**Field rover with a robot arm: product brief**

**Who it is for**
- A university farm-robotics team needs a four-wheeled rover with a five-axis arm and a gripper. It will drive along crop rows and fetch soil samples, stones and fruit.
- The team builds 2 a year in its own workshop and repairs them in the field.

**Driving**
- 1.5 m/s on level ground; climbs 15° on firm soil.
- Runs 1.5 h on a 25.9 V battery, to suit the team's chargers.
- Straddles a planted ridge 200 mm high and 500 mm wide.
- Passes a 1.0 m gate.
- Keeps all four wheels on the ground where the furrows on the left and right slope opposite ways, by 250 mm between front and rear wheel.
- Survives a landing that puts 600 N into one wheel.

**Handling**
- Carries 3 kg at any reach, with the rover on slopes up to 10°.
- Grips objects up to 80 mm wide.
- Picks from level ground at least 0.5 m ahead of the front tyres.

**Safety**
- Emergency stop in line with ISO 13850: wheels and arm stop, and releasing the button restarts nothing.
- With the power off, the rover stays put on 15° and the loaded arm does not sink.

**Surroundings**
- Dry weather, 5 to 35 °C, dusty air, damp soil at the wheels.

**Handling and service**
- At most 55 kg, so that two people can lift it.
- A tyre is changed in the field with hand tools in 15 minutes.

**Money**
- At most €8,000 a rover for materials and bought parts. The team's own hours are free, but tooling must pay for itself over a handful of rovers.

**Design reasoning**

**What the field asks of it**

I plan with 47 kg, plus 3 kg of payload. On 15° the weight pulls with 50 × 9.81 × sin 15° = 127 N. Soil drag, taken as a tenth of the weight, adds 49 N. That is 176 N, or 4.3 N m a wheel at 97 mm radius.

The arm weighs an estimated 7.4 kg. At its longest level reach the payload hangs 1.0 m from the shoulder: 30 N m from payload and 30 N m from the arm itself. At the yaw axis, 47 mm further back, this becomes 65 N m.

**Four wheels on twisted ground**

| Choice | Option | At the brief's limits | Result |
|---|---|---|---|
| Running gear | Rigid frame | Lifts a wheel in opposed furrows | out |
| | Pivoting front axle | Body rolls with the rear axle: asin(250/791) = 18°, beyond the arm's 10° | out |
| | Two rockers and a differential | Body stays level between them | chosen |
| Differential | Bevel gears on the pivot axis | Their shaft crosses the battery's place | out |
| | Bar under the body | Takes 60 mm of ground clearance, 235 left | chosen |
| Wheel drive | Direct hub motor | 5 N m needs 15 A: 195 W lost a wheel | out |
| | Gear motor inboard, about 110 long | Narrows the 566 mm lane to about 350 | out |
| | Hub motor with 4:1 planetary set | 4 A, 14 W lost | chosen |
| Arm joints | Servos with strain-wave gears | Likely over €1,000 each, and need brakes | out |
| | Rod actuators with self-locking screws | Roughly €100 to 200 each, hold unpowered | chosen |

The wheelbase is 950 mm. Rockers that swing 20° each way allow 950 × sin 20° = 325 mm between front and rear wheel.

**The landing load, from tyre to bar**

- **Leg:** 600 N acts 395 mm from the socket's end and bends the leg with 237 N m. Tube of 35 × 2 mm sees 146 MPa; 25 × 2 would see 308, above the 276 MPa yield of 6061-T6.
- **Link:** the wheel stands 475 mm from the pivot and the link's lever is 100 mm long, so the link carries 2.85 kN. Its rod ends are rated at 10 kN.
- **Cross bar:** 2.85 kN × 278 mm = 792 N m, shared by two 5 mm skins. At the centre hole this is 163 MPa. The links lie between the skins, so no bolt is loaded on one side only.

Rubber buffers stop the bar at 7.1° of swing.

**Frame and box**

Slotted 20 mm profile needs no welding jig and lets panels and brackets move, which suits two rovers a year. The arm hangs ahead of the frame and bends the nose with about 88 N m. Two levels of rails, 120 mm apart, turn that into 370 N a rail. Long M5 screws through the front rails into the nose rails' ends carry it, so it does not rest on the brackets' grip in the slots.

The mass limit keeps the plates in aluminium: floor and deck weigh 1.6 kg, and would weigh 4.7 kg in steel.

**Wheels that stop themselves**

Each hub turns on a fixed hollow axle, through which the motor's lead enters. A spring-applied 2 N m brake sits on the rotor, ahead of the gear, so it holds 8 N m at the wheel. Four hold 4 × 8 / 0.097 = 330 N, against 127 N on 15°.

The rim is clamped by a cover with four screws. Rim and tyre come off with the motor shut.

**Arm: need against supply**

| Axis | Needs, N m | Rated, N m | Source |
|---|---|---|---|
| Yaw, on 10° | 65 × sin 10° = 11 | 18 | 1.8 N m motor, 29:1 worm at 36% |
| Shoulder | 60 | 67 | actuator at 1,500 N, lever at least 45 mm; its limit of 1,900 N gives a peak of 85 |
| Elbow | 34 | 44 | actuator at 285 N, lever at least 155 mm; limited to 320 N |
| Wrist | 16 | 26 | actuator at 865 N, lever at least 30 mm; limited to 900 N |
| Roll, load 50 mm off axis | 1.5 | 3 | planetary gear motor |

- **Yaw:** the worm locks itself, so a slope cannot swing the arm. The spindle is 25 mm with a 15 mm bore: 65 N m / 1,335 mm³ = 49 MPa. Its bearings stand 44 mm apart and take about 1.5 kN each.
- **Links:** the legs' 35 × 2 tube serves again, at 60 N m / 1,619 mm³ = 37 MPa.
- **Roll:** a planetary gear can be driven backward, so with the power off a load 50 mm off axis could turn the hand with 1.5 N m. I ask for a hold of twice that, 3 N m. A spring-applied brake of 0.05 N m on the rotor, ahead of the 100:1 gear, gives 5 N m. It sits where the motor would have an encoder, which the angle sensor on the roll spindle makes needless, and reaches 6 mm deeper into the wrist body, so the hand grows no longer. It weighs 60 g more than the encoder and costs the shoulder 0.06 × 9.81 × 0.63 = 0.4 N m.
- **Gripper:** a screw pushes a nut with 600 N. Each lever turns 300 N × 18/58 into 93 N at the finger. With rubber at a friction of 0.5, two fingers hold 93 N; the payload weighs 29 N.

**Making two a year**

| Pieces | Material | Process and what it asks |
|---|---|---|
| Rails, posts | 6063-T6 profile | sawn; ends tapped where a screw enters, screw heads sunk in the slots |
| Deck, side plates, turret and arm cheeks, cross bar | 6061-T6 | laser; fitting holes, except the deck's, follow in a jig |
| Floor | 5052-H32 | laser; clinch nuts, as the sheet is thin |
| Rocker hubs, sockets, axle fittings | 6061-T6 | turned, welded; bearing and axle seats bored afterwards |
| Legs, arm tubes | 6061-T6 | bored ends, bonded and pinned |
| Wheel shells, shields | 6061-T6 | turned; each shield's pilot and bearing seat in one chucking |
| Wheel axles, yaw spindle | C45 | turned; the axles' seats ground |
| Joint pins | stainless 303 | turned, journals ground |
| Wrist body, palm, fingers, gripper housing | PETG | printed; bearing and pivot seats cut afterwards |
| Rims | ASA | printed |
| Tyres | natural rubber | short-run mould with machined inserts |
| Panels, lids | acrylic | laser |

Motors, actuators, gears, brakes, bearings, drivers and battery are bought.

**Leads and the stop circuit**

Sleeved cables follow the legs. Eight arm leads rise through the spindle; their 9 mm plugs pass its 15 mm bore one at a time. The shoulder actuator's lead runs outside. Loops at the shoulder give slack.

The stop button opens a two-channel safety relay, which drops the drives' contactor, the wheel brakes' supply and the arm's enable. The relay closes again only after a separate reset button.

The arm's enable also runs through the receiver of a hand-held wireless switch, and powers it. When the switch is let go, out of range or without power, the receiver cuts the enable: the arm stops and the roll brake shuts.

**Assembly and service**

1. Lower frame, floor and differential.
2. Posts, electronics and upper frame.
3. Deck with turret and worm drive, then panels.
4. Rockers, wheels built on the bench, links.
5. Arm, actuators and harness; then sensor zeros and stop tests.

The nine leads that run to the turret and the arm each part at a plug.

**Check against the brief**

| Target | Verdict |
|---|---|
| 1.5 m/s | met: 150 rpm gives 1.52; on the level this takes about 21 V, so speed fades only as the battery runs flat |
| Climb 15° | met while soil drag stays below 16% of the weight: 176 N needed at 10%, 206 N rated |
| 1.5 h at 25.9 V | to be tested: 518 Wh allows 345 W; steady climbing would take slightly more |
| Ridge 200 × 500 | met: 235 × 566 |
| Gate 1.0 m | met: 908 mm over the hub caps |
| 250 mm opposed furrows | met: 325 mm |
| 600 N landing | to be tested, once dowels hold the differential: 163 MPa at most in the sections worked out |
| 3 kg at any reach, 10° slope | to be tested: every axis has the torque, the shoulder closest with 60 of 67 N m, the roll brake's 0.4 included, but that is on an estimated arm weight, so the arm must be weighed; the clamps' grip on the tubes and the printed mast are not proven |
| 80 mm grip | met: 100 mm |
| Pick 0.5 m ahead | met: 595 mm, with the upper arm 1° from its lower limit |
| ISO 13850 stop | to be tested |
| Hold on 15°, arm stays up | to be tested: the brakes hold 330 N against 127 N, the actuators' screws and the worm lock, and the roll brake holds 5 N m against an off-centre load's 1.5 |
| Dust, damp soil, 5 to 35 °C | to be tested: the wheels have lip seals on the inner side and covers outside, the box is fan-vented, but its fans have no filters, and its front, the side plates' windows and the pivot axles' bores are open, so it needs filters, a front panel, plugs for the bores and covers for the windows that seal round the leg cables |
| 55 kg | to be weighed: 42 kg budgeted, about 47 expected |
| Tyre in 15 minutes | to be tested |
| €8,000 | not costed; rod actuators, slotted profile, laser-cut plate and printed parts serve it; whether the tyre mould pays for itself is open; the parts list and the mould must be priced before release |

**Trade-offs**

- The elbow swings only 32° and never straightens. Its long lever keeps the force low but costs range.
- The arm is slow: 2°/s at the elbow, 12°/s in yaw.
- Stretched out, the elbow can still push 50 to 95 N at the tool. The shoulder can push 1,900 N × 70 mm / 1.0 m = 133 N through the elbow's locked screw; the arm's weight takes about 30 N from this upward and adds as much downward. Only the controller, not the drive itself, keeps this below 60 N. That is not enough beside people: the arm must move only while an operator, who stands out of its reach and sees that everyone else does, holds down a fail-safe wireless switch, which cuts the arm's enable when let go; the price, which the team has yet to agree to, is that someone attends every pick. The switch's receiver lies in the box; neither rover is released before this switch and the roll brake have both passed their tests.
- In a landing the differential's four M5 screws share 5.7 kN sideways and may slip in their holes. This one I don't accept: dowels between the bar's housing and the cross rails must take the shear, and they aren't in the model yet.
- Geared, braked wheels, stout rockers and the differential all add mass.

design.py (build123d, millimetres) builds the pieces and their assembly, and ends with product, the parts list, where each made piece names the folder of its shop programs. Part 1 of 5:

FILE: design.py
"""Four-wheel rocker rover with a five-axis arm. The front is -x, the left side -y."""

from collections import defaultdict, namedtuple
from contextlib import contextmanager
from copy import deepcopy
from functools import cache, partial
from math import acos, asin, atan, atan2, cos, degrees, hypot, pi, radians, sin, sqrt, tan

from build123d import *


X, Y, Z = Vector(1, 0, 0), Vector(0, 1, 0), Vector(0, 0, 1)
BOTH = (-1, 1)
UP = (Align.CENTER, Align.CENTER, Align.MIN)
DOWN = (Align.CENTER, Align.CENTER, Align.MAX)
PITCH = {3: 0.5, 4: 0.7, 5: 0.8, 6: 1, 8: 1.25, 10: 1.5}
CLEAR = {3: 3.4, 4: 4.5, 5: 5.5, 6: 6.6, 8: 9, 10: 11}
WASHERS = {3: (3.2, 7, 0.5), 4: (4.3, 9, 0.8), 6: (6.4, 12, 1.6)}  # ISO 7089
LEAD_IN, PRESS = 0.5, 0.01  # a bearing's housing is that much smaller than its ring

# Frame: slot 6 profile, 20 x 20
RAIL, SLOT, LIP, SLOT_DEPTH, SLOT_WIDTH, CORE_HOLE = 20, 6.2, 1.6, 6.1, 11, 4.2
HALF = RAIL / 2
PIVOT_Z, POST = 365, 100
LOW_Z, HIGH_Z = PIVOT_Z - POST / 2 - HALF, PIVOT_Z + POST / 2 + HALF
FRAME_BOTTOM, FRAME_TOP = LOW_Z - HALF, HIGH_Z + HALF
FRONT_X, FRONT_RAIL, SIDE_RAIL, SIDE_Y = -75, 490, 430, 232
FRAME_SIDE, CAGE_FRONT = SIDE_Y + HALF, FRONT_X + HALF
FRAME_REAR = CAGE_FRONT + SIDE_RAIL
CROSS_RAIL = 2 * SIDE_Y - RAIL
CROSS_X, BOX_POST_Y = (75, 165, FRAME_REAR - HALF), 190
BEAM_X, BEAM_TIE_Y = CAGE_FRONT + HALF, 190  # a beam doubles each front rail and carries the nose's screws
NOSE_RAIL, NOSE_Y, NOSE_POST_X = 233, 77, -223
NOSE_X = FRONT_X - HALF - NOSE_RAIL
DECK_RAIL = 2 * NOSE_Y - RAIL
CORNER_POST_Y = FRONT_RAIL / 2 - HALF
BRACKET, BRACKET_WIDE, BRACKET_WALL, BRACKET_HOLE = 20, 17, 3, 12
TEE_T, TEE_SCREWS = 3, ((-20, 0), (0, -26), (0, -42))
SPARE_SCREWS = ((-188, HIGH_Z), (-208, HIGH_Z), (-188, LOW_Z))  # fixing points on the front rails' left ends

# Deck, side plates and electronics box
DECK_T, DECK_HALF = 5, 85
DECK_Z, DECK_CABLE_HOLE = FRAME_TOP + DECK_T, (FRONT_X - 22, 54)
DECK_HOLES, DECK_CLIP = ((-238, -50), (-211, -50), (-184, -50), (-126, -46), (-126, 72)), (-184, -27)
DECK_SCREWS = [(x, s * NOSE_Y) for x in (NOSE_X + 12, FRONT_X - 35) for s in BOTH]
TAB_W, TAB_T, TAB_REACH = 12, 2, (-26, 30)  # under the deck's front right screw
PLATE_T, PLATE_W, PLATE_H, PLATE_SCREW_X = 8, 130, 140, 46
WINDOW_X, WINDOW_Z, WINDOW_L = 48, 48, 66
PANEL_T, PANEL_SCREW_X, PANEL_BOTTOM = 5, (101, 338), FRAME_BOTTOM + 2
BOX_SIDE = FRAME_SIDE + PANEL_T
FAN_X, FAN_Z, FAN, FAN_DEEP, FAN_HOLES = 200, 370, 60, 25, 50
GRILLE_T, GRILLE_RINGS = 1.6, (8, 14, 20, 26)
HINGE_X, HINGE_Y, HINGE_LEAF, HINGE_T = 235, 203, 22, 4
HINGE_SCREW_X, HINGE_SCREW_Y = 14, 11
STRIP_SCREWS, STRIP_NOTCH, STRIP_NOTCH_X = [(x, s * SIDE_Y) for x in (275, 355) for s in BOTH], (36, 17), 322
REAR_SCREW_Y, STOP_Y, RESET_Y, ISOLATOR_Y, SWITCH_Z = 150, 70, 120, -70, 378
FLOOR_T = 2
FLOOR_Z = LOW_Z + HALF + FLOOR_T
FLOOR_SCREWS, BEAM_FLOOR_SCREWS = [(x, s * SIDE_Y) for x in (-20, 130, 300) for s in BOTH], [(BEAM_X, s * 110) for s in BOTH]
BATTERY, BATTERY_X, BATTERY_PLUG_Y, STRAP_Y, STRAP_W = (86, 390, 80), 12, -130, 95, 25
BATTERY_PAD = (BATTERY[0], 60, 6)  # the arm harness passes between two of them
BATTERY_Z = FLOOR_Z + BATTERY_PAD[2]
CLINCH_HOLE, STANDOFF = 5.4, (3, 4.2, 10)
BOARD, BOARD_AT, BOARD_SPACER = (90, 150, 1.6), (140, 0), STANDOFF[2] - FLOOR_T
BOARD_SCREWS = [(x, y) for x, middle in ((-40, -6.5), (32, 12)) for y in (-70, middle, 70)]
BOARD_SOCKETS = {"shoulder": (-36, -54), "elbow": (-36, -35), "wrist": (-36, -16), "grip": (-36, 3), "roll": (-36, 22), "yaw": (-36, 49),
                 "CAN": (37, -52), "shoulder angle": (37, -34), "elbow angle": (37, -19), "wrist angle": (37, -4), "yaw angle": (8, -63),
                 "grip count": (2, 36), "enable": (2, 60), "logic": (37, 27), "power": (35, 48)}
# Bought units on the floor: length, width, height, and their places; two ears each
UNITS = {
    "Wheel driver": ((45, 66, 22), [(x, s * 150) for x in (125, 295) for s in BOTH]),
    "Converter": ((44, 56, 20), [(215, -160)]),
    "Radio": ((36, 56, 14), [(215, 160)]),
    "Computer": ((80, 90, 32), [(232, -58)]),
    "Fuse block": ((44, 80, 30), [(222, 58)]),
    "Contactor": ((42, 44, 46), [(282, 45)]),
    "Safety relay": ((44, 56, 24), [(298, -58)]),
    "Chopper": ((38, 80, 26), [(325, 40)]),
    "Switch receiver": ((34, 64, 24), [(253, 158)]),
}
EAR, EAR_T, TERMINAL = 6, 3, 8

# Rockers
WHEEL_X, WHEEL_R, WHEEL_Y, TYRE_W, LEG_Y = 475, 97, 343, 105, 313
LEG_DROP = atan2(PIVOT_Z - WHEEL_R, WHEEL_X)
LEG_SPAN = hypot(WHEEL_X, PIVOT_Z - WHEEL_R)
TUBE_D, TUBE_WALL, TUBE_BORED, GLUE = 35, 2, 31.6, 0.2  # a tube's end is bored for its spigot
SPIGOT_D, SPIGOT_L, TUBE_PIN = TUBE_BORED - GLUE, 35, 4
TUBE_DEEP = SPIGOT_L + 3
PLATE_Y = FRAME_SIDE + PLATE_T
HUB_D, HUB_FROM, HUB_L = 72, 7, 93
PIVOT_BEARING = (35, 62, 14)  # 6007
PIVOT_SEATS = (HUB_FROM + 1, HUB_FROM + HUB_L - 17)
PIVOT_FLANGE, PIVOT_PCD, PIVOT_BORE, PIVOT_THREAD = 6, 55, 20, 30
PIVOT_NUT_Z = PIVOT_SEATS[1] + PIVOT_BEARING[2]
SOCKET_D, SOCKET_BORE, SOCKET_END, SOCKET_PIN, SOCKET_SEAM = 44, TUBE_D + 0.3, 92, 58, 72
LEG_FROM, STUB_SHOULDER, STUB_D, STUB_BORE = 40, 72, 34, 25
LEG = round(LEG_SPAN - STUB_SHOULDER - LEG_FROM)
LEG_FROM = LEG_SPAN - STUB_SHOULDER - LEG
FITTING_D, FITTING_L, FITTING_END, FITTING_CAP_T = 50, 59, 2, 3
FITTING_ROOM, FITTING_NECK, AXLE_IN, LEAD_D, CORD_BUSH = 36, 14, 27, 7, 11  # the motor's plug passes the neck
LEAD_PORT, CORD_ELBOW = {-1: 180, 1: 60}, 5.5  # how far round from the leg the lead leaves a front and a rear fitting
LEVER, LEVER_T, LEVER_Y, LEVER_R, GUSSET = 100, 8, 297, 12, (42, 21)
LINK_M, ROD_END_BALL, ROD_END_L, LINK_WASHER = 8, 12, 36, 1.6
LINK_Y, LINK_Z = LEVER_Y - LINK_WASHER - ROD_END_BALL / 2, PIVOT_Z - LEVER
LINK_ROD = 75

# Differential: a bar of two skins swings in a box section under the frame; both links lie in its middle plane
BAR_X, BAR_Y, BAR_T, BAR_HALF = (CROSS_X[0] + CROSS_X[1]) / 2, 278, 5, 28
BAR_BOX, BAR_BOX_WALL, BAR_BOX_SCREW_Y, BAR_BOX_WINDOW, BAR_BOX_WINDOWS = (120, 50, 320), 3, 150, 55, (-117, -52, 52, 117)
BAR_BUSH, BAR_BUSH_FLANGE, BAR_SHIMS, BAR_BOLT = (20, 23, 11.5), (30, 1.5), (20.1, 28, 1), 10
ROCK, BUFFER_D, BUFFER_L, BUFFER_Y, BAR_BLOCK_L = 20, 30, 15, 143, 40
PLUG_D, PLUG_L, PLUG_AT, LEG_TIE_AT, FRONT_TIE_AT = 13, 44, 425, 150, 330
CABLE_Y, CABLE_Z, CLIP_SCREW = BOX_POST_Y + RAIL, {-1: 385, 1: 358}, 14  # the leg cables' clamps

# Wheels: z runs outward from the tyre's inner face
RIM_D, RIM_POCKETS, POCKET_R, SPOKE = 164, 8, (55, 76), 7
RIM_WINDOW, RIM_WEB = (22, 14, 84), 4  # each pocket is open to the motor's shell, which it cools
TREAD, CROWN, RIBS, RIB_W, RIB_INSET, RIB_DRAFT, ZIGZAG = 2.5, 3, 26, 5, 0.5, 22, 16
TYRE_BORE = RIM_D - 1  # stretched onto the rim
CELLS, CELL_D, CELL_DRAFT, CELL_R, TYRE_TIES = 64, 5.8, 0.5, 86.7, 4
SHELL_D, SHELL_BORE, SHELL_END, SHELL_PILOT, MOTOR_L = 96, 90, 84, 72, 99
SHIELD_D, SHIELD_T, SHIELD_PCD = 104, 5, 82
WHEEL_BEARING, WHEEL_SEATS, WHEEL_SEAL, WHEEL_PRESS = (17, 35, 10), (11, 87), (17, 30, 7), 0.02  # 6003 with C3 play in N7 seats
STATOR_D, STATOR_BORE, STACK, STACK_Z, COILS, SLOTS, MAGNETS, MAGNET_D = 74, 46, 20, 22, 5, 27, 30, 84
HALL, HALL_PITCH = (1.5, 4), 240 / (MAGNETS / 2)  # the sensors lie 240 electrical degrees apart
CARRIER_BORE, CARRIER_Z, CARRIER_END, CARRIER_FLANGE, KEY, KEY_L, KEY_DEPTH = 17, 43, 55, 4, 5, 10, 3
BRAKE_D, BRAKE_L, BRAKE_BORE, BRAKE_PCD, BRAKE_HEX, BRAKE_COIL, BRAKE_Z = 63, 16, 36, 56, 27, 10, 52
ROTOR_BEARING, ROTOR_SEATS, ROTOR_D, ROTOR_WEB, ROTOR_GROOVE = (12, 21, 5), (56, 67), 87, 3.5, 11.5  # 6801 and DIN 471
GEAR_RATIO, GEAR_D, GEAR_PITCH_D, GEAR_Z, GEAR_W, GEAR_HEX, SUN_PCD, SUN_HOLE = 4, 80, 70.4, 74, 11, 10, 33, 3.2  # the planetary set
AXLE_BORE, AXLE_FLAT, AXLE_SCREWS, LEAD_W, LEAD_Z, POTTING = 10, 7.5, (-9, -20), 8, 38, (-15, 15)
COVER_D, COVER_T, COVER_PCD, CAP_D, CAP_H, CAP_PCD = 103, 4, 88, 27, 8, 16

# Turret and its worm drive
YAW_X, YAW = -250, 26
UCF_SIDE, UCF_BOLTS, UCF_FLANGE, UCF_HIGH, UCF_RING, SPINDLE_D = 95, 70, 14, 35.8, 33.7, 25  # UCF205
SPINDLE_BORE, SPINDLE_FILLET, SPINDLE_WASHER, SPINDLE_FLANGE, SPINDLE_FLANGE_D, SPINDLE_PCD = 15, 2.5, 3, 6, 57, 46
BASE_Z, BASE_T, COVE = DECK_Z + UCF_HIGH + SPINDLE_WASHER + SPINDLE_FLANGE, 10, 5
MODULE, TEETH, WORM_D, WORM_Z, WHEEL_FACE, WHEEL_HUB = 2, 29, 22, 391, 16, 12
HELIX, WORM_LEAD, WORM_Y = atan(MODULE / WORM_D), pi * MODULE, (TEETH * MODULE + WORM_D) / 2
BACKLASH = 0.2
YAW_BEARING, YAW_SEAT, YAW_PRESS, YAW_MAGNET, MAGNET_GAP = (20, 42, 12), -30, 0.02, (20, 30, 4), 3  # 6004; z from the deck's underside
YAW_COVER, YAW_COVER_T, YAW_COVER_SCREW = 50, 2, 20
CASE_HALF, CASE_BACK, CASE_WAIST, CASE_NOTCH, CASE_SPIGOT, CASE_TOP, CASE_BORE = 45, 54, 26, 44, 48, 4, 37  # the worm's housing
CASE_EARS, CASE_EAR_T, CASE_EAR_W, WORM_BUSH, WORM_BUSH_FLANGE = (-18, 28), 8, 22, (8, 12, 8), (16, 2)
WORM_PIN_X, WORM_SHAFT_D, COUPLING_D, COUPLING_L = 21, 8, 25, 28
RING_SENSOR_NOSE, RING_SENSOR_SCREW = 10, 11
YAW_MOTOR_X, YAW_CAN, YAW_CAN_OFF, YAW_BOX = -134, 31.5, 14, (33, 40, 58)
YAW_MOTOR_SCREWS = [(s * 15, z) for s in BOTH for z in (-13, 35)]
YAW_PLATE_T, YAW_PLATE_SCREW = 8, 6
COUPLING_X = YAW_MOTOR_X - 2 - COUPLING_L
WORM_SHAFT_X = YAW_X + CASE_EARS[0] - CASE_EAR_T - 1
WORM_SHAFT = COUPLING_X + 11 - WORM_SHAFT_X

# Arm: each link has x along it and z toward its upper side; y is the left
SHOULDER, UPPER_ARM, FOREARM = (47, 533), 375, 308
UPPER_RISE, FORE_RISE, HAND_RISE = 75.5, -9.3, -71
FORK_IN, CHEEK_T, BLOCK, BLOCK_W, PIN_D = 36, 8, 40, 44, 10
FORK_OUT = FORK_IN + CHEEK_T
FORK_BASE_T, FORK_BASE_H, FORK_SCREW = 14, 50, 15
ELBOW_BASE, WRIST_BASE, WRIST_CHEEK_R = 62, 101, 28
TURRET_R, TURRET_SCREWS, TURRET_SKIRT, CHEEK_TIE_Z = 25, (-35, 24, 59), 10, 555
TIE_POST, TIE_POST_L, HARNESS_TIE_Z = (-4.5, 24), 45, 526  # beside the funnel
PIN_STUB, PIN_STUB_D, SENSOR_SCREW = 28, 6, 15
CLAMP_D, CLAMP_L, CLAMP_GAP, CLAMP_EAR, CLAMP_REACH, CLAMP_BOLTS = 45, 42, 21, 3.5, 70, (29, 11)
CLAMP_THROAT, CLAMP_EYE = 40, 11
CLAMP_SLIT, CLAMP_DRAW, CLAMP_PIN_PLAY = 1, 2, 0.1  # the bolts draw the fork in by so much, and its ears lean on the pin
BOSS_D, BOSS_SEAT, BOSS_PROUD = 22, 18, 1
LIFT_FOOT, LIFT_CLAMP, ELBOW_CLAMP, FORE_CLAMP = (-24, 573), 219, 156, 185
MAST_PIN, MAST_HALF, WRIST_LEVER = (79, 120), 28, (-3, 44)
MAST_BOLTS = ((67, 44), (88, 44), (65, 26), (97, 26), (98, -38), (76, -30))
STROKE, EYE_W = 100, 20
EYE_PIN, EYE_BUSH, EYE_WASHER = 8, (8.03, 10, 10), (8.1, 15, 2)  # ISO 7379 shoulder screws in wrapped bushes
UPPER_TIES, FORE_TIE, ARM_PLUG, RED_LEAD = (95, 264), 143, (9, 36), 3.5
# The leads in the spindle: diameter, place in the bore (7 is the middle), place beside the funnel, and how far round from the arm's back each runs
Lead = namedtuple("Lead", "d place strand angle", defaults=(None,))
LEADS = {"grip count": Lead(2.5, 6, (4, 24), 84), "grip": Lead(2.5, 0, (0.5, 26.6), 72), "wrist": Lead(4, 7, (-3.5, 30), 58), "elbow": Lead(4, 1, (-8.5, 32.6)),
         "elbow angle": Lead(2.5, 4, (4, -24), -84), "wrist angle": Lead(2.5, 3, (0.5, -26.6), -68), "roll": Lead(3.5, 2, (-3.5, -30), -52), "shoulder angle": Lead(2.5, 5, (10, -49))}
SQUARE_CLOSED, ROUND_CLOSED = 195, 205

# Hand: x runs from the wrist pin to the fingertips
BODY_R, LUG_BOLTS = 24, [(x, z) for x in (56, 75) for z in (33, 52)]
BODY_BOLTS = ((59, -34), (81, -34))
SLEEVE_FROM, SLEEVE_TO, SLEEVE_HALF, SLEEVE_T = 92, 178, 35, 2
SLEEVE_BACK, SLEEVE_SEAM, SLEEVE_FRONT, BODY_END = -31, 9, 42, 106
SLEEVE_TIES = (110, 172)
BODY_SCREWS, ROLL_SCREWS = ((99, -19), (99, 1), (99, 16)), ((148, -19), (163, -4), (163, 15))
ROLL_FACE, ROLL_PLATE_T, ROLL_BLOCK_L, ROLL_PLATE_SCREW = 136, 4, 34, 26
ROLL_BEARING, TOOL_BEARING, ROLL_SEAT, ROLL_SET, ROLL_PCD = (15, 24, 5), (17, 30, 7), 145, 153, 28  # 6802 behind, 6903 in front
ROLL_MAGNET, ROLL_SENSOR_Z, ROLL_BLOCK_FRONT, ROLL_LEAD = (15, 20, 4), 162, 21, (14, -14)
ROLL_BLOCK_X = ROLL_FACE + ROLL_PLATE_T
TOOL_X, TOOL_PCD, TOOL_PILOT = 181, 32, 16
HOUSING_D, HOUSING_FROM, HOUSING_TO, HOUSING_WALL, HOUSING_FLOOR = 78, 200, 258, 2.4, 6
HOUSING_BOLT_R, HOUSING_BOSS, HOUSING_BAND, HOUSING_STUD = 42, 36, (1, 6), 70
GRIP_OFF, GRIP_PCD, GRIP_BEARING, GRIP_SEAT = 7, 31, (8, 16, 5), 276  # 688
THRUST_BEARING, THRUST_Z = (12, 26, 9), 266  # 51101
PALM_ACCESS, PALM_PLUG_SHANK, PALM_PLUG_HEAD = 6, (6.3, 3.5), (8, 1)  # the driver's way to the grip screw's set screw, and its plug
PALM_SCREWS = [(i * 26, j * 9) for i in BOTH for j in BOTH]
PALM_DOWEL, PALM_DOWEL_SEAT = (-9, 19), (2.98, 9)  # the motor's shaft centres the palm, and this dowel clocks it
PALM_HALF, PALM_SLOT, FINGER_HALF, FINGER_TIP, FINGER_FACE = 17, 283, 11, 422, 5
LEVER_PIVOT, GUIDE_PIVOT, FINGER_THROW = (297, 28), (315, 14), (58, -4)
GRIP_LEVER_T, GRIP_NUT, NUT_PIN_Y, FORK_ANGLE, FORK_L = 5, (14, 28, 10), 10, 21.5, 21.7
GUIDE_T, GUIDE_W, GUIDE_PLAY, SLEEVE_D, SLEEVE_FIT = 2, 9, 0.2, 5, 0.03  # a pivot's sleeve is that tight in palm and finger, and that free in lever and link
NUT_X = LEVER_PIVOT[0] - (LEVER_PIVOT[1] - NUT_PIN_Y) * tan(radians(FORK_ANGLE))
FINGER_LINK, OPENING = hypot(*FINGER_THROW), 100
PAD, PAD_X = (36, 12, 1), FINGER_TIP - 22


# ---------------------------------------------------------------- features

Bore = namedtuple("Bore", "at way d depth kind through sink", defaults=("plain", True, 0))


def at(point=(0, 0, 0), z=Z, x=None):
    """A place with its z axis, and perhaps its x axis, along the given directions."""
    return Location(Plane(Vector(point), x_dir=x, z_dir=z))


def ring(pcd, count, start=0):
    return [(pcd / 2 * cos(a), pcd / 2 * sin(a)) for a in (radians(start + 360 * k / count) for k in range(count))]


def tapped(point, way, m, depth, through=False):
    return Bore(point, way, m, depth, "tap", through)


def reamed(point, way, d, depth, through=True):
    """With a lead-in at each open end."""
    return Bore(point, way, d, depth, "ream", through, d + 0.6)


def seat(point, way, d, depth):
    return Bore(point, way, d, depth, through=False, sink=d + 2 * LEAD_IN)


def sunk(point, way, m, depth):
    """Clearance hole with a countersink for ISO 10642."""
    return Bore(point, way, CLEAR[m], depth, sink=2.24 * m)


def drill(holes):
    """Cuts holes in the part at hand. A blind thread is drilled three pitches deeper."""
    tools = []
    for h in holes:
        mouth = Plane(Vector(h.at), z_dir=Vector(h.way))
        tools.append(Solid.make_cylinder(h.d / 2, h.depth, mouth))
        if h.kind == "tap" and not h.through:
            tools.append(Solid.make_cylinder((h.d - PITCH[h.d]) / 2, h.depth + 3 * PITCH[h.d], mouth))
        if h.sink:
            tools.append(Solid.make_cone(h.sink / 2, h.d / 2, (h.sink - h.d) / 2, mouth))
        if h.kind == "ream" and h.through:
            tools.append(Solid.make_cone(h.d / 2, h.sink / 2, (h.sink - h.d) / 2, mouth.offset(h.depth - (h.sink - h.d) / 2)))
        elif h.kind == "ream":
            tools.append(Solid.make_cone(h.d / 2, 0, 0.3 * h.d, mouth.offset(h.depth)))  # the drill's point
    add(tools, mode=Mode.SUBTRACT)


def broken(profile, edge=LEAD_IN):
    """A turned profile (radius, z; anticlockwise) with its square outer corners chamfered."""
    out = []
    for a, b, c in zip(profile[-1:] + profile[:-1], profile, profile[1:] + profile[:1]):
        a, b, c = Vector(a), Vector(b), Vector(c)
        u, v = b - a, c - b
        size = min(edge, u.length / 3, v.length / 3)
        if b.X > 0 and u.cross(v).Z > 0 and abs(u.dot(v)) < 1e-6 and size >= 0.2:
            size = int(size * 10 + 1e-6) / 10
            out += [b - u.normalized() * size, b + v.normalized() * size]
        else:
            out.append(b)
    return [(round(p.X, 4), round(p.Y, 4)) for p in out]


def half_section(profile):
    with BuildSketch(Plane.XZ) as section:
        Polygon(*profile, align=None)
    return section.sketch


def bush_profile(bore, outside, length, edge=LEAD_IN):
    return broken([(bore / 2, 0), (outside / 2, 0), (outside / 2, length), (bore / 2, length)], edge)


def hexagon(flats):
    with BuildSketch() as section:
        RegularPolygon(flats / 2, 6, major_radius=False)
    return section.sketch


def cove_channel(floor, way):
    """Along x, between a fork's cheeks: cut from its base, it leaves a cove against each of them."""
    with BuildSketch(Plane.YZ) as section:
        with Locations((0, floor + way * 2 * COVE)):
            RectangleRounded(2 * FORK_IN - 1, 4 * COVE, COVE)
    return section.sketch


def turned(profile, holes=()):
    with BuildPart() as part:
        revolve(half_section(profile), Axis.Z)
        if holes:
            drill(holes)
    return part.part


# ---------------------------------------------------------------- frame

def profile_section():
    """The slot 6 profile: four T-slots round a core hole for M5."""
    slot = [(SLOT / 2, HALF + 1), (SLOT / 2, HALF - LIP), (SLOT_WIDTH / 2, HALF - LIP), (SLOT_WIDTH / 2, HALF - 3.5), (2.9, HALF - SLOT_DEPTH)]
    with BuildSketch() as section:
        RectangleRounded(RAIL, RAIL, 1.5)
        with PolarLocations(0, 4):
            Polygon(*slot[::-1], *[(-x, y) for x, y in slot], align=None, mode=Mode.SUBTRACT)
        Circle(CORE_HOLE / 2, mode=Mode.SUBTRACT)
    return section.sketch


def end_threads(length):
    return [Bore((0, 0, 0), Z, 5, 15, "port"), Bore((0, 0, length), -Z, 5, 15, "port")]


def joint_holes(*places, head=10):
    """Counterbored from +x, for the screw that draws another rail against this one."""
    return [h for z in places for h in (Bore((HALF, 0, z), -X, CLEAR[5], RAIL), Bore((HALF, 0, z), -X, head, SLOT_DEPTH, "flat", False))]


FRONT_RAIL_HOLES = joint_holes(*(FRONT_RAIL / 2 + s * CORNER_POST_Y for s in BOTH))
FRONT_RAIL_WAYS = [Bore((0, HALF, FRONT_RAIL / 2 + s * NOSE_Y), -Y, CLEAR[5], RAIL) for s in BOTH]
SIDE_RAIL_HOLES = joint_holes(*(x - CAGE_FRONT for x in (BEAM_X, *CROSS_X)))
CROSS_RAIL_HOLES = joint_holes(*(CROSS_RAIL / 2 + s * BOX_POST_Y for s in BOTH)) + [Bore((HALF, 0, CROSS_RAIL / 2 + s * BAR_BOX_SCREW_Y), -X, CLEAR[5], RAIL) for s in BOTH]
BEAM_HOLES = joint_holes(*(CROSS_RAIL / 2 + s * y for y in (NOSE_Y, BEAM_TIE_Y) for s in BOTH), head=11)
CROSS_RAIL_THREADS, NOSE_THREAD = end_threads(CROSS_RAIL), end_threads(NOSE_RAIL)[1:]
UPPER_NOSE_HOLES = joint_holes(HALF)
POST_HOLES, DECK_RAIL_HOLES = end_threads(POST), end_threads(DECK_RAIL)


def rail(length, holes):
    with BuildPart() as part:
        extrude(profile_section(), length)
        drill(holes)
    return part.part


def make_front_rail():
    return rail(FRONT_RAIL, FRONT_RAIL_HOLES + FRONT_RAIL_WAYS)


def make_front_beam():
    return rail(CROSS_RAIL, BEAM_HOLES + CROSS_RAIL_THREADS)


def make_side_rail():
    return rail(SIDE_RAIL, SIDE_RAIL_HOLES)


def make_cross_rail():
    return rail(CROSS_RAIL, CROSS_RAIL_HOLES + CROSS_RAIL_THREADS)


def make_upper_nose_rail():
    return rail(NOSE_RAIL, UPPER_NOSE_HOLES + NOSE_THREAD)


def make_lower_nose_rail():
    return rail(NOSE_RAIL, NOSE_THREAD)


def make_deck_rail():
    return rail(DECK_RAIL, DECK_RAIL_HOLES)


def make_post():
    return rail(POST, POST_HOLES)


def make_tee_plate():
    with BuildPart() as part:
        with BuildSketch() as outline:
            Polygon((-29, HALF), (-29, -HALF), (-HALF, -HALF), (-HALF, -52), (HALF, -52), (HALF, HALF), align=None)
            fillet(outline.vertices(), 2)
            with Locations(*TEE_SCREWS):
                Circle(CLEAR[5] / 2, mode=Mode.SUBTRACT)
        extrude(amount=TEE_T)
    return part.part


YAW_CAN_AT = (YAW_MOTOR_X + YAW_BOX[0] / 2, WORM_Y - YAW_CAN_OFF)
YAW_PLATE_SCREWS = [(YAW_MOTOR_X - YAW_PLATE_T / 2, WORM_Y + s * YAW_PLATE_SCREW) for s in BOTH]
UCF_BOLT_AT = [(YAW_X + i * UCF_BOLTS / 2, j * UCF_BOLTS / 2) for i in BOTH for j in BOTH]


def make_deck():
    with BuildPart() as part:
        with BuildSketch():
            with Locations(((NOSE_X + CAGE_FRONT - 1) / 2, 0)):
                RectangleRounded(CAGE_FRONT - 1 - NOSE_X, 2 * DECK_HALF, 4)
            with Locations((YAW_X, 0)):
                Circle(CASE_SPIGOT / 2 + 0.1, mode=Mode.SUBTRACT)  # locates the worm's housing
            with Locations(*UCF_BOLT_AT):
                Circle(CLEAR[10] / 2, mode=Mode.SUBTRACT)
            with Locations(*DECK_SCREWS, *YAW_PLATE_SCREWS, DECK_CLIP):
                Circle(CLEAR[5] / 2, mode=Mode.SUBTRACT)
            with Locations(*DECK_HOLES):
                Circle(2.5, mode=Mode.SUBTRACT)
            with Locations(YAW_CAN_AT):
                Circle(YAW_CAN / 2 + 0.75, mode=Mode.SUBTRACT)
            with Locations(DECK_CABLE_HOLE):
                Circle(6, mode=Mode.SUBTRACT)  # way for the yaw motor's leads
        extrude(amount=DECK_T)
    return part.part


def make_deck_tab():
    """A spare fixing point that stands out from the deck's corner."""
    (x, y), half = TAB_REACH, TAB_W / 2
    with BuildPart() as part:
        with BuildSketch() as outline:
            Polygon((half, -half), (half, half), (x + half, half), (x + half, y + half), (x - half, y + half), (x - half, -half), align=None)
            fillet(outline.vertices(), 2)
            with Locations((0, 0), (x, y)):
                Circle(CLEAR[5] / 2, mode=Mode.SUBTRACT)
        extrude(amount=TAB_T)
    return part.part


PLATE_SCREWS = [(i * PLATE_SCREW_X, j * (HIGH_Z - PIVOT_Z)) for i in BOTH for j in BOTH]
PIVOT_SCREWS = ring(PIVOT_PCD, 6)
SIDE_PLATE_HOLES = [Bore((x, y, PLATE_T), -Z, CLEAR[5], PLATE_T) for x, y in PLATE_SCREWS + PIVOT_SCREWS]


def make_side_plate():
    with BuildPart() as part:
        with BuildSketch():
            RectangleRounded(PLATE_W, PLATE_H, 6)
            Circle(PIVOT_BEARING[0] / 2 + 0.1, mode=Mode.SUBTRACT)
            with GridLocations(2 * WINDOW_X, 0, 2, 1):
                SlotOverall(WINDOW_L + 4, 16, rotation=90, mode=Mode.SUBTRACT)
            with GridLocations(0, 2 * WINDOW_Z, 1, 2):
                SlotOverall(WINDOW_L, 11, mode=Mode.SUBTRACT)
        extrude(amount=PLATE_T)
        drill(SIDE_PLATE_HOLES)
    return part.part


UNIT_SCREWS = [(x, y + s * (size[1] / 2 + EAR)) for size, places in UNITS.values() for x, y in places for s in BOTH]
BOX_POSTS = [(x, s * BOX_POST_Y) for x in (CROSS_X[0], CROSS_X[2]) for s in BOTH]
BAR_BOX_SCREWS = [(x, s * BAR_BOX_SCREW_Y) for x in CROSS_X[:2] for s in BOTH]
BOARD_POSTS = [(BOARD_AT[0] + x, BOARD_AT[1] + y) for x, y in BOARD_SCREWS]
FLOOR_HOLES = [Bore((x, y, FLOOR_T), -Z, d, FLOOR_T) for d, places in ((CLINCH_HOLE, UNIT_SCREWS), (STANDOFF[1], BOARD_POSTS)) for x, y in places]


def make_floor():
    with BuildPart() as part:
        with BuildSketch():
            with Locations((CAGE_FRONT + SIDE_RAIL / 2, 0)):
                RectangleRounded(SIDE_RAIL - 1, 2 * FRAME_SIDE - 1, 3)
            with Locations(*BOX_POSTS):
                RectangleRounded(RAIL + 2, RAIL + 2, 1.5, mode=Mode.SUBTRACT)
            with Locations(*FLOOR_SCREWS, *BEAM_FLOOR_SCREWS, *BAR_BOX_SCREWS):
                Circle(CLEAR[5] / 2, mode=Mode.SUBTRACT)
            with Locations((BATTERY_X, 0)), GridLocations(BATTERY[0] + 2, 2 * STRAP_Y, 2, 2):
                SlotOverall(STRAP_W + 6, 4, rotation=90, mode=Mode.SUBTRACT)
        extrude(amount=FLOOR_T)
        drill(FLOOR_HOLES)
    return part.part


PANEL_SCREWS = [(x, z) for x in PANEL_SCREW_X for z in (LOW_Z, HIGH_Z)]
FAN_SCREWS = [(FAN_X + i * FAN_HOLES / 2, FAN_Z + j * FAN_HOLES / 2) for i in BOTH for j in BOTH]
PANEL_H = FRAME_TOP - PANEL_BOTTOM


def make_side_panel():
    front = PLATE_W / 2 + 0.5
    with BuildPart() as part:
        with BuildSketch():
            with Locations((front, PANEL_BOTTOM)):
                Rectangle(FRAME_REAR - front, PANEL_H, align=Align.MIN)
            with Locations(*PANEL_SCREWS):
                Circle(CLEAR[5] / 2, mode=Mode.SUBTRACT)
            with Locations(*FAN_SCREWS):
                Circle(CLEAR[4] / 2, mode=Mode.SUBTRACT)
            with Locations((FAN_X, FAN_Z)):
                with Locations((0, 0), *ring(25, 6), *ring(50, 6), *ring(25 * sqrt(3), 6, 30)):
                    RegularPolygon(4.2, 6, rotation=30, mode=Mode.SUBTRACT)  # fan vent
            with Locations(((PANEL_SCREW_X[0] + PANEL_SCREW_X[1]) / 2, HIGH_Z + 2)):
                with GridLocations(19, 0, 11, 1):
                    Circle(2.5, mode=Mode.SUBTRACT)
        extrude(amount=PANEL_T)
    return part.part


REAR_SCREWS = [(s * REAR_SCREW_Y, z) for s in BOTH for z in (LOW_Z, HIGH_Z)]


def make_rear_panel():
    with BuildPart() as part:
        with BuildSketch():
            with Locations((0, PANEL_BOTTOM + PANEL_H / 2)):
                Rectangle(2 * BOX_SIDE, PANEL_H)
            with Locations(*REAR_SCREWS):
                Circle(CLEAR[5] / 2, mode=Mode.SUBTRACT)
            with Locations((STOP_Y, SWITCH_Z), (ISOLATOR_Y, SWITCH_Z)):
                Circle(22.3 / 2, mode=Mode.SUBTRACT)  # IEC 60947-5-1 panel hole
            with Locations((0, SWITCH_Z), (RESET_Y, SWITCH_Z)):
                Circle(16.2 / 2, mode=Mode.SUBTRACT)  # charging socket and reset button
        extrude(amount=PANEL_T)
    return part.part


def hinge_screws(side):
    return [(HINGE_X + side * HINGE_SCREW_X, i * HINGE_Y + j * HINGE_SCREW_Y) for i in BOTH for j in BOTH]


def make_lid():
    with BuildPart() as part:
        with BuildSketch():
            with Locations(((CAGE_FRONT + HINGE_X - 0.5) / 2, 0)):
                RectangleRounded(HINGE_X - 0.5 - CAGE_FRONT, 2 * BOX_SIDE, 2)
            with Locations(*hinge_screws(-1)):
                Circle(CLEAR[4] / 2, mode=Mode.SUBTRACT)
        extrude(amount=PANEL_T)
    return part.part


def make_lid_strip():
    rear = FRAME_REAR + PANEL_T
    with BuildPart() as part:
        with BuildSketch():
            with Locations(((rear + HINGE_X + 0.5) / 2, 0)):
                RectangleRounded(rear - HINGE_X - 0.5, 2 * BOX_SIDE, 2)
            with Locations(*hinge_screws(1)):
                Circle(CLEAR[4] / 2, mode=Mode.SUBTRACT)
            with Locations(*STRIP_SCREWS):
                Circle(CLEAR[5] / 2, mode=Mode.SUBTRACT)
            with Locations(*[(STRIP_NOTCH_X, s * BOX_SIDE) for s in BOTH]):
                RectangleRounded(STRIP_NOTCH[0], 2 * STRIP_NOTCH[1], 2, mode=Mode.SUBTRACT)
        extrude(amount=PANEL_T)
    return part.part


def make_arm_board():
    with BuildPart() as part:
        with BuildSketch():
            Rectangle(*BOARD[:2])
            with Locations(*BOARD_SCREWS):
                Circle(1.6, mode=Mode.SUBTRACT)
        extrude(amount=BOARD[2])
    return part.part


# ---------------------------------------------------------------- rockers and differential

PIVOT_R, SEAT_R = PIVOT_BEARING[0] / 2, (PIVOT_BEARING[1] - PRESS) / 2
PIVOT_END = PIVOT_NUT_Z + 8
PIVOT_AXLE = broken([
    (PIVOT_BORE / 2, -5), (PIVOT_R, -5), (PIVOT_R, 0), (34, 0), (34, PIVOT_FLANGE), (21, PIVOT_FLANGE), (21, PIVOT_SEATS[0]),
    (PIVOT_R, PIVOT_SEATS[0]), (PIVOT_R, PIVOT_NUT_Z - 1), (PIVOT_THREAD / 2 - 1.1, PIVOT_NUT_Z - 1), (PIVOT_THREAD / 2 - 1.1, PIVOT_NUT_Z + 2),
    (PIVOT_THREAD / 2, PIVOT_NUT_Z + 2), (PIVOT_THREAD / 2, PIVOT_END), (PIVOT_BORE / 2, PIVOT_END)])
PIVOT_AXLE_HOLES = [tapped((x, y, 0), Z, 5, PIVOT_FLANGE, True) for x, y in PIVOT_SCREWS]
PIVOT_SPACER = bush_profile(2 * PIVOT_R + 0.4, 41, PIVOT_SEATS[1] - PIVOT_SEATS[0] - PIVOT_BEARING[2])
PIVOT_NUT = broken([(PIVOT_THREAD / 2, 0), (21, 0), (21, 1), (23, 1), (23, 8), (PIVOT_THREAD / 2, 8)])
PIVOT_NUT_HOLES = [Bore((x, y, 8), -Z, 3, 4, through=False) for x, y in ring(38, 2, 90)]  # for a pin spanner
HUB_STEPS = (PIVOT_SEATS[0] + PIVOT_BEARING[2] - HUB_FROM, PIVOT_SEATS[1] - HUB_FROM)
HUB = broken([(SEAT_R, 0), (HUB_D / 2, 0), (HUB_D / 2, HUB_L), (SEAT_R, HUB_L), (SEAT_R, HUB_STEPS[1]), (SEAT_R - 2.5, HUB_STEPS[1]),
              (SEAT_R - 2.5, HUB_STEPS[0]), (SEAT_R, HUB_STEPS[0])])


def make_pivot_axle():
    return turned(PIVOT_AXLE, PIVOT_AXLE_HOLES)


def make_pivot_spacer():
    return turned(PIVOT_SPACER)


def make_pivot_nut():
    return turned(PIVOT_NUT, PIVOT_NUT_HOLES)


def make_rocker_hub():
    return turned(HUB)


def cross_pin(z, across):
    """Hole along y for the spring pin that locks a bonded tube."""
    return Bore((0, across / 2, z), -Y, TUBE_PIN, across)


SOCKET = broken([(SOCKET_BORE / 2, 26), (SOCKET_D / 2, 26), (SOCKET_D / 2, SOCKET_SEAM), (SOCKET_D / 2 - 0.5, SOCKET_SEAM), (SOCKET_D / 2 - 0.5, SOCKET_SEAM + 1.1),
                 (SOCKET_D / 2, SOCKET_SEAM + 1.1), (SOCKET_D / 2, SOCKET_END), (SOCKET_BORE / 2, SOCKET_END)])
SOCKET_HOLES = [cross_pin(SOCKET_PIN, SOCKET_D)]
STUB_PIN = STUB_SHOULDER + SPIGOT_L / 2
STUB = broken([(STUB_BORE / 2, 16), (STUB_D / 2, 16), (STUB_D / 2, STUB_SHOULDER), (SPIGOT_D / 2, STUB_SHOULDER), (SPIGOT_D / 2, STUB_SHOULDER + SPIGOT_L), (STUB_BORE / 2, STUB_SHOULDER + SPIGOT_L)])
STUB_HOLES = [cross_pin(STUB_PIN, SPIGOT_D)]


def coped(profile, diameter, holes):
    """A turned tube whose end is milled to sit on a cylinder along y."""
    with BuildPart() as part:
        revolve(half_section(profile), Axis.Z)
        Cylinder(diameter / 2, diameter, rotation=(90, 0, 0), mode=Mode.SUBTRACT)
        drill(holes)
    return part.part


def make_leg_socket():
    return coped(SOCKET, HUB_D, SOCKET_HOLES)


def make_leg_stub():
    return coped(STUB, FITTING_D, STUB_HOLES)


def tube_profile(length, both_ends=True):
    """Bored for a spigot at its far end, and perhaps at z = 0."""
    raw, bored, deep = TUBE_D / 2 - TUBE_WALL, TUBE_BORED / 2, SPIGOT_L + 1
    near = [(raw, TUBE_DEEP), (bored, deep), (bored, 0)] if both_ends else [(raw, 0)]
    return broken([(TUBE_D / 2, 0), (TUBE_D / 2, length), (bored, length), (bored, length - deep), (raw, length - TUBE_DEEP), *near], 0.3)


LEG_PROFILE = tube_profile(LEG, False)
LEG_HOLES = [cross_pin(SOCKET_PIN - LEG_FROM, TUBE_D), cross_pin(LEG - SPIGOT_L / 2, TUBE_D)]


def make_leg():
    return turned(LEG_PROFILE, LEG_HOLES)


FITTING_BACK, FITTING_FLOOR, FITTING_BORE = FITTING_END - FITTING_L, -AXLE_IN - 3, WHEEL_BEARING[0] + 0.02
FITTING_CABLE, FITTING_SET = FITTING_FLOOR - 14, FITTING_BACK + 3.5
FITTING = broken([
    (FITTING_ROOM / 2, FITTING_BACK), (FITTING_D / 2, FITTING_BACK), (FITTING_D / 2, -4), (31, -4), (31, FITTING_END), (FITTING_BORE / 2, FITTING_END),
    (FITTING_BORE / 2, -AXLE_IN), (FITTING_NECK / 2, -AXLE_IN), (FITTING_NECK / 2, FITTING_FLOOR), (FITTING_ROOM / 2, FITTING_FLOOR)], 1)
FITTING_WALL = (FITTING_D - FITTING_ROOM) / 2
FITTING_HOLES = [Bore((-FITTING_D / 2, 0, FITTING_CABLE), X, CORD_BUSH, FITTING_WALL + 1), tapped((FITTING_D / 2, 0, FITTING_SET), -X, 4, FITTING_WALL + 0.2, True)] + [
    tapped((-FITTING_D / 2, 0, z), X, 6, 17.5, True) for z in AXLE_SCREWS]
CAP_SPIGOT, CAP_SPIGOT_L, CAP_HOLLOW = FITTING_ROOM / 2 - 0.03, 7, 28
FITTING_CAP = broken([(0, -FITTING_CAP_T), (FITTING_D / 2, -FITTING_CAP_T), (FITTING_D / 2, 0), (CAP_SPIGOT, 0), (CAP_SPIGOT, CAP_SPIGOT_L),
                      (CAP_HOLLOW / 2, CAP_SPIGOT_L), (CAP_HOLLOW / 2, 0), (0, 0)], 1)


def make_axle_fitting():
    """The motor's lead comes through with its plug on, and is then laid into the slot."""
    with BuildPart() as part:
        revolve(half_section(FITTING), Axis.Z)
        with Locations((0, 0, FITTING_CABLE)):
            Box(FITTING_D, LEAD_W, FITTING_L, align=(Align.MAX, Align.CENTER, Align.MAX), mode=Mode.SUBTRACT)
        drill(FITTING_HOLES)
    return part.part


def make_fitting_cap():
    return turned(FITTING_CAP)


LINK_HOLE = LINK_M + 0.1
LEVER_HOLES = [Bore((0, -LEVER, LEVER_T), -Z, LINK_HOLE, LEVER_T)]

def make_rocker_lever():
    """A gusset between the sockets; two of them hold the link's ball in double shear."""
    beside_leg = lambda reach: Vector(reach, -GUSSET[1]).rotate(Axis.Z, -degrees(LEG_DROP))
    shoulder = beside_leg(GUSSET[0]) + Y * LEVER
    taper = atan2(shoulder.X, shoulder.Y) - asin(LEVER_R / shoulder.length)
    edge = [tuple(p)[:2] for p in (beside_leg(HUB_D / 4), beside_leg(GUSSET[0]), (LEVER_R * cos(taper), -LEVER - LEVER_R * sin(taper)))]
    with BuildPart() as part:
        with BuildSketch():
            Polygon(*[(-x, y) for x, y in edge], *edge[::-1], align=None)
            with Locations((0, -LEVER)):
                Circle(LEVER_R)
            Circle(HUB_D / 2, mode=Mode.SUBTRACT)
        extrude(amount=LEVER_T)
        drill(LEVER_HOLES)
    return part.part


LINK = hypot(BAR_X, LINK_Y - BAR_Y)


def link_gap(rock, swing):
    """How much too long a link is, with its lever and the bar's end turned forward by these angles."""
    lever = Vector(-LEVER * sin(rock), LINK_Y, LEVER * (1 - cos(rock)))
    return LINK - (Vector(BAR_X - BAR_Y * sin(swing), BAR_Y * cos(swing), 0) - lever).length


def root(f, low, high):
    for _ in range(40):
        middle = (low + high) / 2
        low, high = (middle, high) if f(low) * f(middle) > 0 else (low, middle)
    return low


BAR_SWING = root(lambda a: link_gap(radians(ROCK), a), 0, 0.3)
ROCK_BACK = degrees(root(lambda a: link_gap(a, -BAR_SWING), -0.6, 0))
BAR_BOX_Z, BAR_ROOM = FRAME_BOTTOM - BAR_BOX[1], BAR_BOX[1] - 2 * BAR_BOX_WALL
BUFFER_X = BAR_BOX[0] / 2 - BAR_BOX_WALL - BUFFER_L
BAR_BLOCK_SCREWS = [(s * 14, BUFFER_Y) for s in BOTH]
BAR_HOLES = [reamed((0, 0, BAR_T), -Z, BAR_BUSH[1], BAR_T)] + [Bore((0, s * BAR_Y, BAR_T), -Z, LINK_HOLE, BAR_T) for s in BOTH] + [
    Bore((x, s * y, BAR_T), -Z, 5.1, BAR_T) for x, y in BAR_BLOCK_SCREWS for s in BOTH]
BAR_BLOCK_HOLES = [Bore((*p, ROD_END_BALL), -Z, 5.1, ROD_END_BALL) for p in BAR_BLOCK_SCREWS]


def bar_outline():
    """Its flanks taper at the angle of full swing, so that they meet the buffers flat."""
    edge = [(half, (BUFFER_X - half * cos(BAR_SWING)) / sin(BAR_SWING)) for half in (BAR_HALF, LEVER_R)]
    edge = [(x, -y) for x, y in edge[::-1]] + edge
    with BuildSketch() as outline:
        Polygon(*edge, *[(-x, -y) for x, y in edge], align=None)
        SlotCenterToCenter(2 * BAR_Y, 2 * LEVER_R, rotation=90)
    return outline.sketch


def make_cross_bar():
    """One of the two skins."""
    with BuildPart() as part:
        with BuildSketch():
            add(bar_outline())
            for y, d in ((55, 24), (95, 26), (185, 16)):
                with GridLocations(0, 2 * y, 1, 2):
                    Circle(d / 2, mode=Mode.SUBTRACT)
        extrude(amount=BAR_T)
        drill(BAR_HOLES)
    return part.part


def make_bar_block():
    """Faced to the width of a link's ball, it parts the skins, and meets the buffers."""
    with BuildPart() as part:
        with BuildSketch():
            add(bar_outline())
            with Locations((0, BUFFER_Y)):
                Rectangle(2 * BAR_HALF, BAR_BLOCK_L, mode=Mode.INTERSECT)
        extrude(amount=ROD_END_BALL)
        drill(BAR_BLOCK_HOLES)
    return part.part


# The housing lies along its z, with y upward and the bar's pivot in its origin
BAR_PIN_BORE, BAR_COLLAR_SEAT = BAR_BOLT + 0.1, BAR_BUSH_FLANGE[0] + 0.05
BAR_PIVOT_HOLES = [Bore((0, BAR_ROOM / 2, 0), Y, BAR_PIN_BORE, BAR_BOX_WALL)]
BAR_BOX_HOLES = [
    Bore((x - BAR_X, BAR_BOX[1] / 2, y), -Y, CLEAR[5], BAR_BOX_WALL) for x, y in BAR_BOX_SCREWS] + [
    Bore((i * BAR_BOX[0] / 2, LINK_Z - BAR_BOX_Z - BAR_BOX[1] / 2, j * BUFFER_Y), X * -i, CLEAR[8], BAR_BOX_WALL) for i in BOTH for j in BOTH]
BAR_OUT = ROD_END_BALL / 2 + BAR_T + BAR_BUSH_FLANGE[1] + 0.1
BAR_COLLAR, BAR_PIN_L, BAR_PIN_R = LINK_Z - BAR_OUT - BAR_BOX_Z, BAR_ROOM + BAR_BOX_WALL, BAR_BUSH[0] / 2 - 0.02
BAR_PIN = broken([(BAR_PIN_BORE / 2, 0), (BAR_BUSH_FLANGE[0] / 2, 0), (BAR_BUSH_FLANGE[0] / 2, BAR_COLLAR), (BAR_PIN_R, BAR_COLLAR), (BAR_PIN_R, BAR_PIN_L), (BAR_PIN_BORE / 2, BAR_PIN_L)])
BAR_SPACER_L = BAR_PIN_L - BAR_COLLAR - 2 * BAR_OUT - BAR_SHIMS[2]
BAR_SPACER = bush_profile(BAR_BUSH[0] + 0.1, BAR_BUSH_FLANGE[0], BAR_SPACER_L)


def make_bar_housing():
    with BuildPart() as part:
        with BuildSketch():
            Rectangle(*BAR_BOX[:2])
            Rectangle(BAR_BOX[0] - 2 * BAR_BOX_WALL, BAR_ROOM, mode=Mode.SUBTRACT)
        extrude(amount=BAR_BOX[2] / 2, both=True)
        drill([seat((0, -BAR_BOX[1] / 2, 0), Y, BAR_COLLAR_SEAT, BAR_BOX_WALL), *BAR_PIVOT_HOLES])
        drill(BAR_BOX_HOLES + [Bore((0, BAR_BOX[1] / 2, z), -Y, BAR_BOX_WINDOW, BAR_BOX[1]) for z in BAR_BOX_WINDOWS])  # the windows save weight and shed mud
    return part.part


def make_bar_pin():
    """It goes in from below. Its bolt draws it against the housing's upper wall; its collar slides in the lower one, wherever that lies."""
    return turned(BAR_PIN)


def make_bar_spacer():
    return turned(BAR_SPACER)


# ---------------------------------------------------------------- wheels

AXLE_R, AXLE_COLLAR, WHEEL_SEAT_R = WHEEL_BEARING[0] / 2, 10, (WHEEL_BEARING[1] - WHEEL_PRESS) / 2
COLLAR_Z, AXLE_END = WHEEL_SEATS[0] + WHEEL_BEARING[2], WHEEL_SEATS[1] + WHEEL_BEARING[2]
CARRIER_SEAT, KEY_Z, LEAD_SLOT = CARRIER_BORE + 0.04, (CARRIER_Z + CARRIER_END) / 2, (COLLAR_Z + 2, LEAD_Z + LEAD_W / 2)
JOURNAL_R, ROTOR_END, GEAR_END = ROTOR_BEARING[0] / 2, ROTOR_SEATS[1] + ROTOR_BEARING[2], GEAR_Z + GEAR_W
PLANETS_END = GEAR_END - 0.5
WHEEL_AXLE = broken([
    (AXLE_BORE / 2, -AXLE_IN), (AXLE_R, -AXLE_IN), (AXLE_R, COLLAR_Z), (AXLE_COLLAR, COLLAR_Z), (AXLE_COLLAR, CARRIER_Z), (CARRIER_SEAT / 2, CARRIER_Z),
    (CARRIER_SEAT / 2, CARRIER_END), (JOURNAL_R + 1.2, CARRIER_END), (JOURNAL_R + 1.2, ROTOR_SEATS[0]), (JOURNAL_R, ROTOR_SEATS[0]),
    (JOURNAL_R, ROTOR_END), (ROTOR_GROOVE / 2, ROTOR_END), (ROTOR_GROOVE / 2, ROTOR_END + 1.1), (JOURNAL_R, ROTOR_END + 1.1),
    (JOURNAL_R, AXLE_END), (0, AXLE_END), (0, LEAD_Z), (AXLE_BORE / 2, LEAD_Z)])
AXLE_FLAT_Z, LEAD_FLOOR = (AXLE_SCREWS[1] - 4, AXLE_SCREWS[0] + 4), 2


def make_wheel_axle():
    """It stands still: the stator's carrier is keyed to it, the rotor runs on it, and its hexagon holds the planet carrier."""
    with BuildPart() as part:
        revolve(half_section(WHEEL_AXLE), Axis.Z)
        with BuildSketch(Plane.YZ.offset(AXLE_FLAT)):
            with Locations((0, sum(AXLE_FLAT_Z) / 2)):
                Rectangle(2 * AXLE_R, AXLE_FLAT_Z[1] - AXLE_FLAT_Z[0])
        with BuildSketch(Plane.YZ.offset(CARRIER_BORE / 2 - KEY_DEPTH)):
            with Locations((0, KEY_Z)):
                SlotOverall(KEY_L, KEY, rotation=90)  # DIN 6885 A
        with BuildSketch(Plane.YZ.offset(LEAD_FLOOR)):
            with Locations((0, sum(LEAD_SLOT) / 2)):
                SlotOverall(LEAD_SLOT[1] - LEAD_SLOT[0], LEAD_W, rotation=90)  # the motor's lead enters the bore here, before its plug is fitted
        with BuildSketch(Plane.XY.offset(PLANETS_END)):
            Circle(AXLE_R)
            add(hexagon(GEAR_HEX), mode=Mode.SUBTRACT)
        extrude(amount=CARRIER_BORE, mode=Mode.SUBTRACT)
    return part.part


STACK_END, DRUM_R, DRUM_IN, KEYWAY = STACK_Z + STACK, STATOR_BORE / 2 - 0.03, STATOR_BORE / 2 - 3, CARRIER_BORE / 2 + 2.3
CARRIER = broken([
    (DRUM_IN, STACK_Z), (DRUM_R, STACK_Z), (DRUM_R, STACK_END), (DRUM_R + 2, STACK_END), (DRUM_R + 2, BRAKE_Z - CARRIER_FLANGE), (BRAKE_D / 2, BRAKE_Z - CARRIER_FLANGE),
    (BRAKE_D / 2, BRAKE_Z), (KEYWAY + 2, BRAKE_Z), (KEYWAY + 2, CARRIER_END), (CARRIER_BORE / 2, CARRIER_END), (CARRIER_BORE / 2, CARRIER_Z), (DRUM_IN, CARRIER_Z)])
BRAKE_SCREWS, CARRIER_WAYS = ring(BRAKE_PCD, 3), ring(32.5, 3, 60)
CARRIER_HOLES = [tapped((*p, BRAKE_Z), -Z, 3, CARRIER_FLANGE, True) for p in BRAKE_SCREWS] + [Bore((*p, BRAKE_Z), -Z, 6, BRAKE_Z - CARRIER_Z) for p in CARRIER_WAYS]


def make_stator_carrier():
    """Keyed to the axle, it carries the stator and the brake."""
    with BuildPart() as part:
        revolve(half_section(CARRIER), Axis.Z)
        with Locations((0, 0, STACK_Z)):
            Box(KEYWAY, KEY, MOTOR_L, align=(Align.MIN, Align.CENTER, Align.MIN), mode=Mode.SUBTRACT)
            Box(STATOR_BORE, LEAD_W, LEAD_SLOT[1] - STACK_Z, align=(Align.MIN, Align.CENTER, Align.MIN), mode=Mode.SUBTRACT)  # notch for the stator's leads
        drill(CARRIER_HOLES)
    return part.part


ROTOR_SEAT_R, ROTOR_ROOM, ROTOR_ROOF, SUN_PINS = (ROTOR_BEARING[1] - PRESS) / 2, MAGNET_D / 2 - 0.6, ROTOR_END - ROTOR_WEB, ring(SUN_PCD, 3, 30)
ROTOR_STEP = ROTOR_SEATS[0] + ROTOR_BEARING[2]
ROTOR = broken([
    (MAGNET_D / 2, STACK_Z), (ROTOR_D / 2, STACK_Z), (ROTOR_D / 2, ROTOR_END), (ROTOR_SEAT_R, ROTOR_END), (ROTOR_SEAT_R, ROTOR_SEATS[1]), (ROTOR_SEAT_R - 1.3, ROTOR_SEATS[1]),
    (ROTOR_SEAT_R - 1.3, ROTOR_STEP), (ROTOR_SEAT_R, ROTOR_STEP), (ROTOR_SEAT_R, ROTOR_SEATS[0]), (ROTOR_ROOM, ROTOR_SEATS[0]), (ROTOR_ROOM, STACK_END), (MAGNET_D / 2, STACK_END)], 0.3)
ROTOR_HOLES = [Bore((*p, ROTOR_END), -Z, 16, ROTOR_WEB) for p in ring(60, 6)] + [reamed((*p, ROTOR_END), -Z, 2.98, ROTOR_WEB) for p in SUN_PINS]


def make_rotor_bell():
    """It carries the magnets over the stator. Its hub is the hexagon that drives the brake's disc, and three pins in its web drive the sun."""
    with BuildPart() as part:
        revolve(half_section(ROTOR), Axis.Z)
        with BuildSketch(Plane.XY.offset(ROTOR_ROOF)):
            Circle(ROTOR_ROOM)
            add(hexagon(BRAKE_HEX), mode=Mode.SUBTRACT)
        extrude(amount=ROTOR_SEATS[0] - ROTOR_ROOF, mode=Mode.SUBTRACT)
        drill(ROTOR_HOLES)
    return part.part


SHELL_FLOOR, SHELL_SCREW_Z, SHELL_SINK, WEB_Z, WEB_BORE = SHIELD_T + 8, SHELL_END - 6, 0.25, MOTOR_L - RIM_WEB, 79
SHIELD_SCREWS, SHELL_SCREWS = ring(SHIELD_PCD, 4, 45), [Vector(p) for p in ring(2, 3)]
COVER_SCREWS, CAP_SCREWS, COVER_TOP = ring(COVER_PCD, 6, 30), ring(CAP_PCD, 3), MOTOR_L + COVER_T
SHELL = broken([(SHELL_PILOT / 2, SHIELD_T), (SHELL_D / 2, SHIELD_T), (SHELL_D / 2, SHELL_END), (SHELL_BORE / 2, SHELL_END), (SHELL_BORE / 2, SHELL_FLOOR), (SHELL_PILOT / 2, SHELL_FLOOR)], 0.3)
SHELL_HOLES = [tapped((*p, SHIELD_T), Z, 4, SHELL_FLOOR - SHIELD_T, True) for p in SHIELD_SCREWS] + [
    Bore(way * SHELL_D / 2 + Z * SHELL_SCREW_Z, -way, CLEAR[4], (SHELL_D - SHELL_BORE) / 2 + 0.2, sink=2.24 * 4 + 2 * SHELL_SINK) for way in SHELL_SCREWS]
SHIELD_BOSS = 22
INNER_SHIELD = broken([
    (34, 0), (SHIELD_D / 2, 0), (SHIELD_D / 2, SHIELD_T), (SHELL_PILOT / 2 - 0.02, SHIELD_T), (SHELL_PILOT / 2 - 0.02, SHIELD_T + 2.5), (SHIELD_BOSS, SHIELD_T + 2.5), (SHIELD_BOSS, COLLAR_Z),
    (WHEEL_SEAT_R, COLLAR_Z), (WHEEL_SEAT_R, WHEEL_SEATS[0]), (WHEEL_SEAL[1] / 2, WHEEL_SEATS[0]), (WHEEL_SEAL[1] / 2, 3), (34, 3)])
INNER_SHIELD_HOLES = [sunk((*p, 0), Z, 4, SHIELD_T) for p in SHIELD_SCREWS]
SHIELD_ROOM, SHIELD_ROOF, SHELL_SPIGOT = 37, 94, SHELL_BORE - 0.1
OUTER_SHIELD = broken([
    (GEAR_D / 2, GEAR_Z), (SHELL_SPIGOT / 2, GEAR_Z), (SHELL_SPIGOT / 2, SHELL_END), (SHELL_D / 2, SHELL_END), (SHELL_D / 2, WEB_Z), (WEB_BORE / 2, WEB_Z), (WEB_BORE / 2, MOTOR_L),
    (15, MOTOR_L), (15, AXLE_END), (WHEEL_SEAT_R, AXLE_END), (WHEEL_SEAT_R, WHEEL_SEATS[1]), (SHIELD_ROOM, WHEEL_SEATS[1]), (SHIELD_ROOM, GEAR_END), (GEAR_D / 2, GEAR_END)])
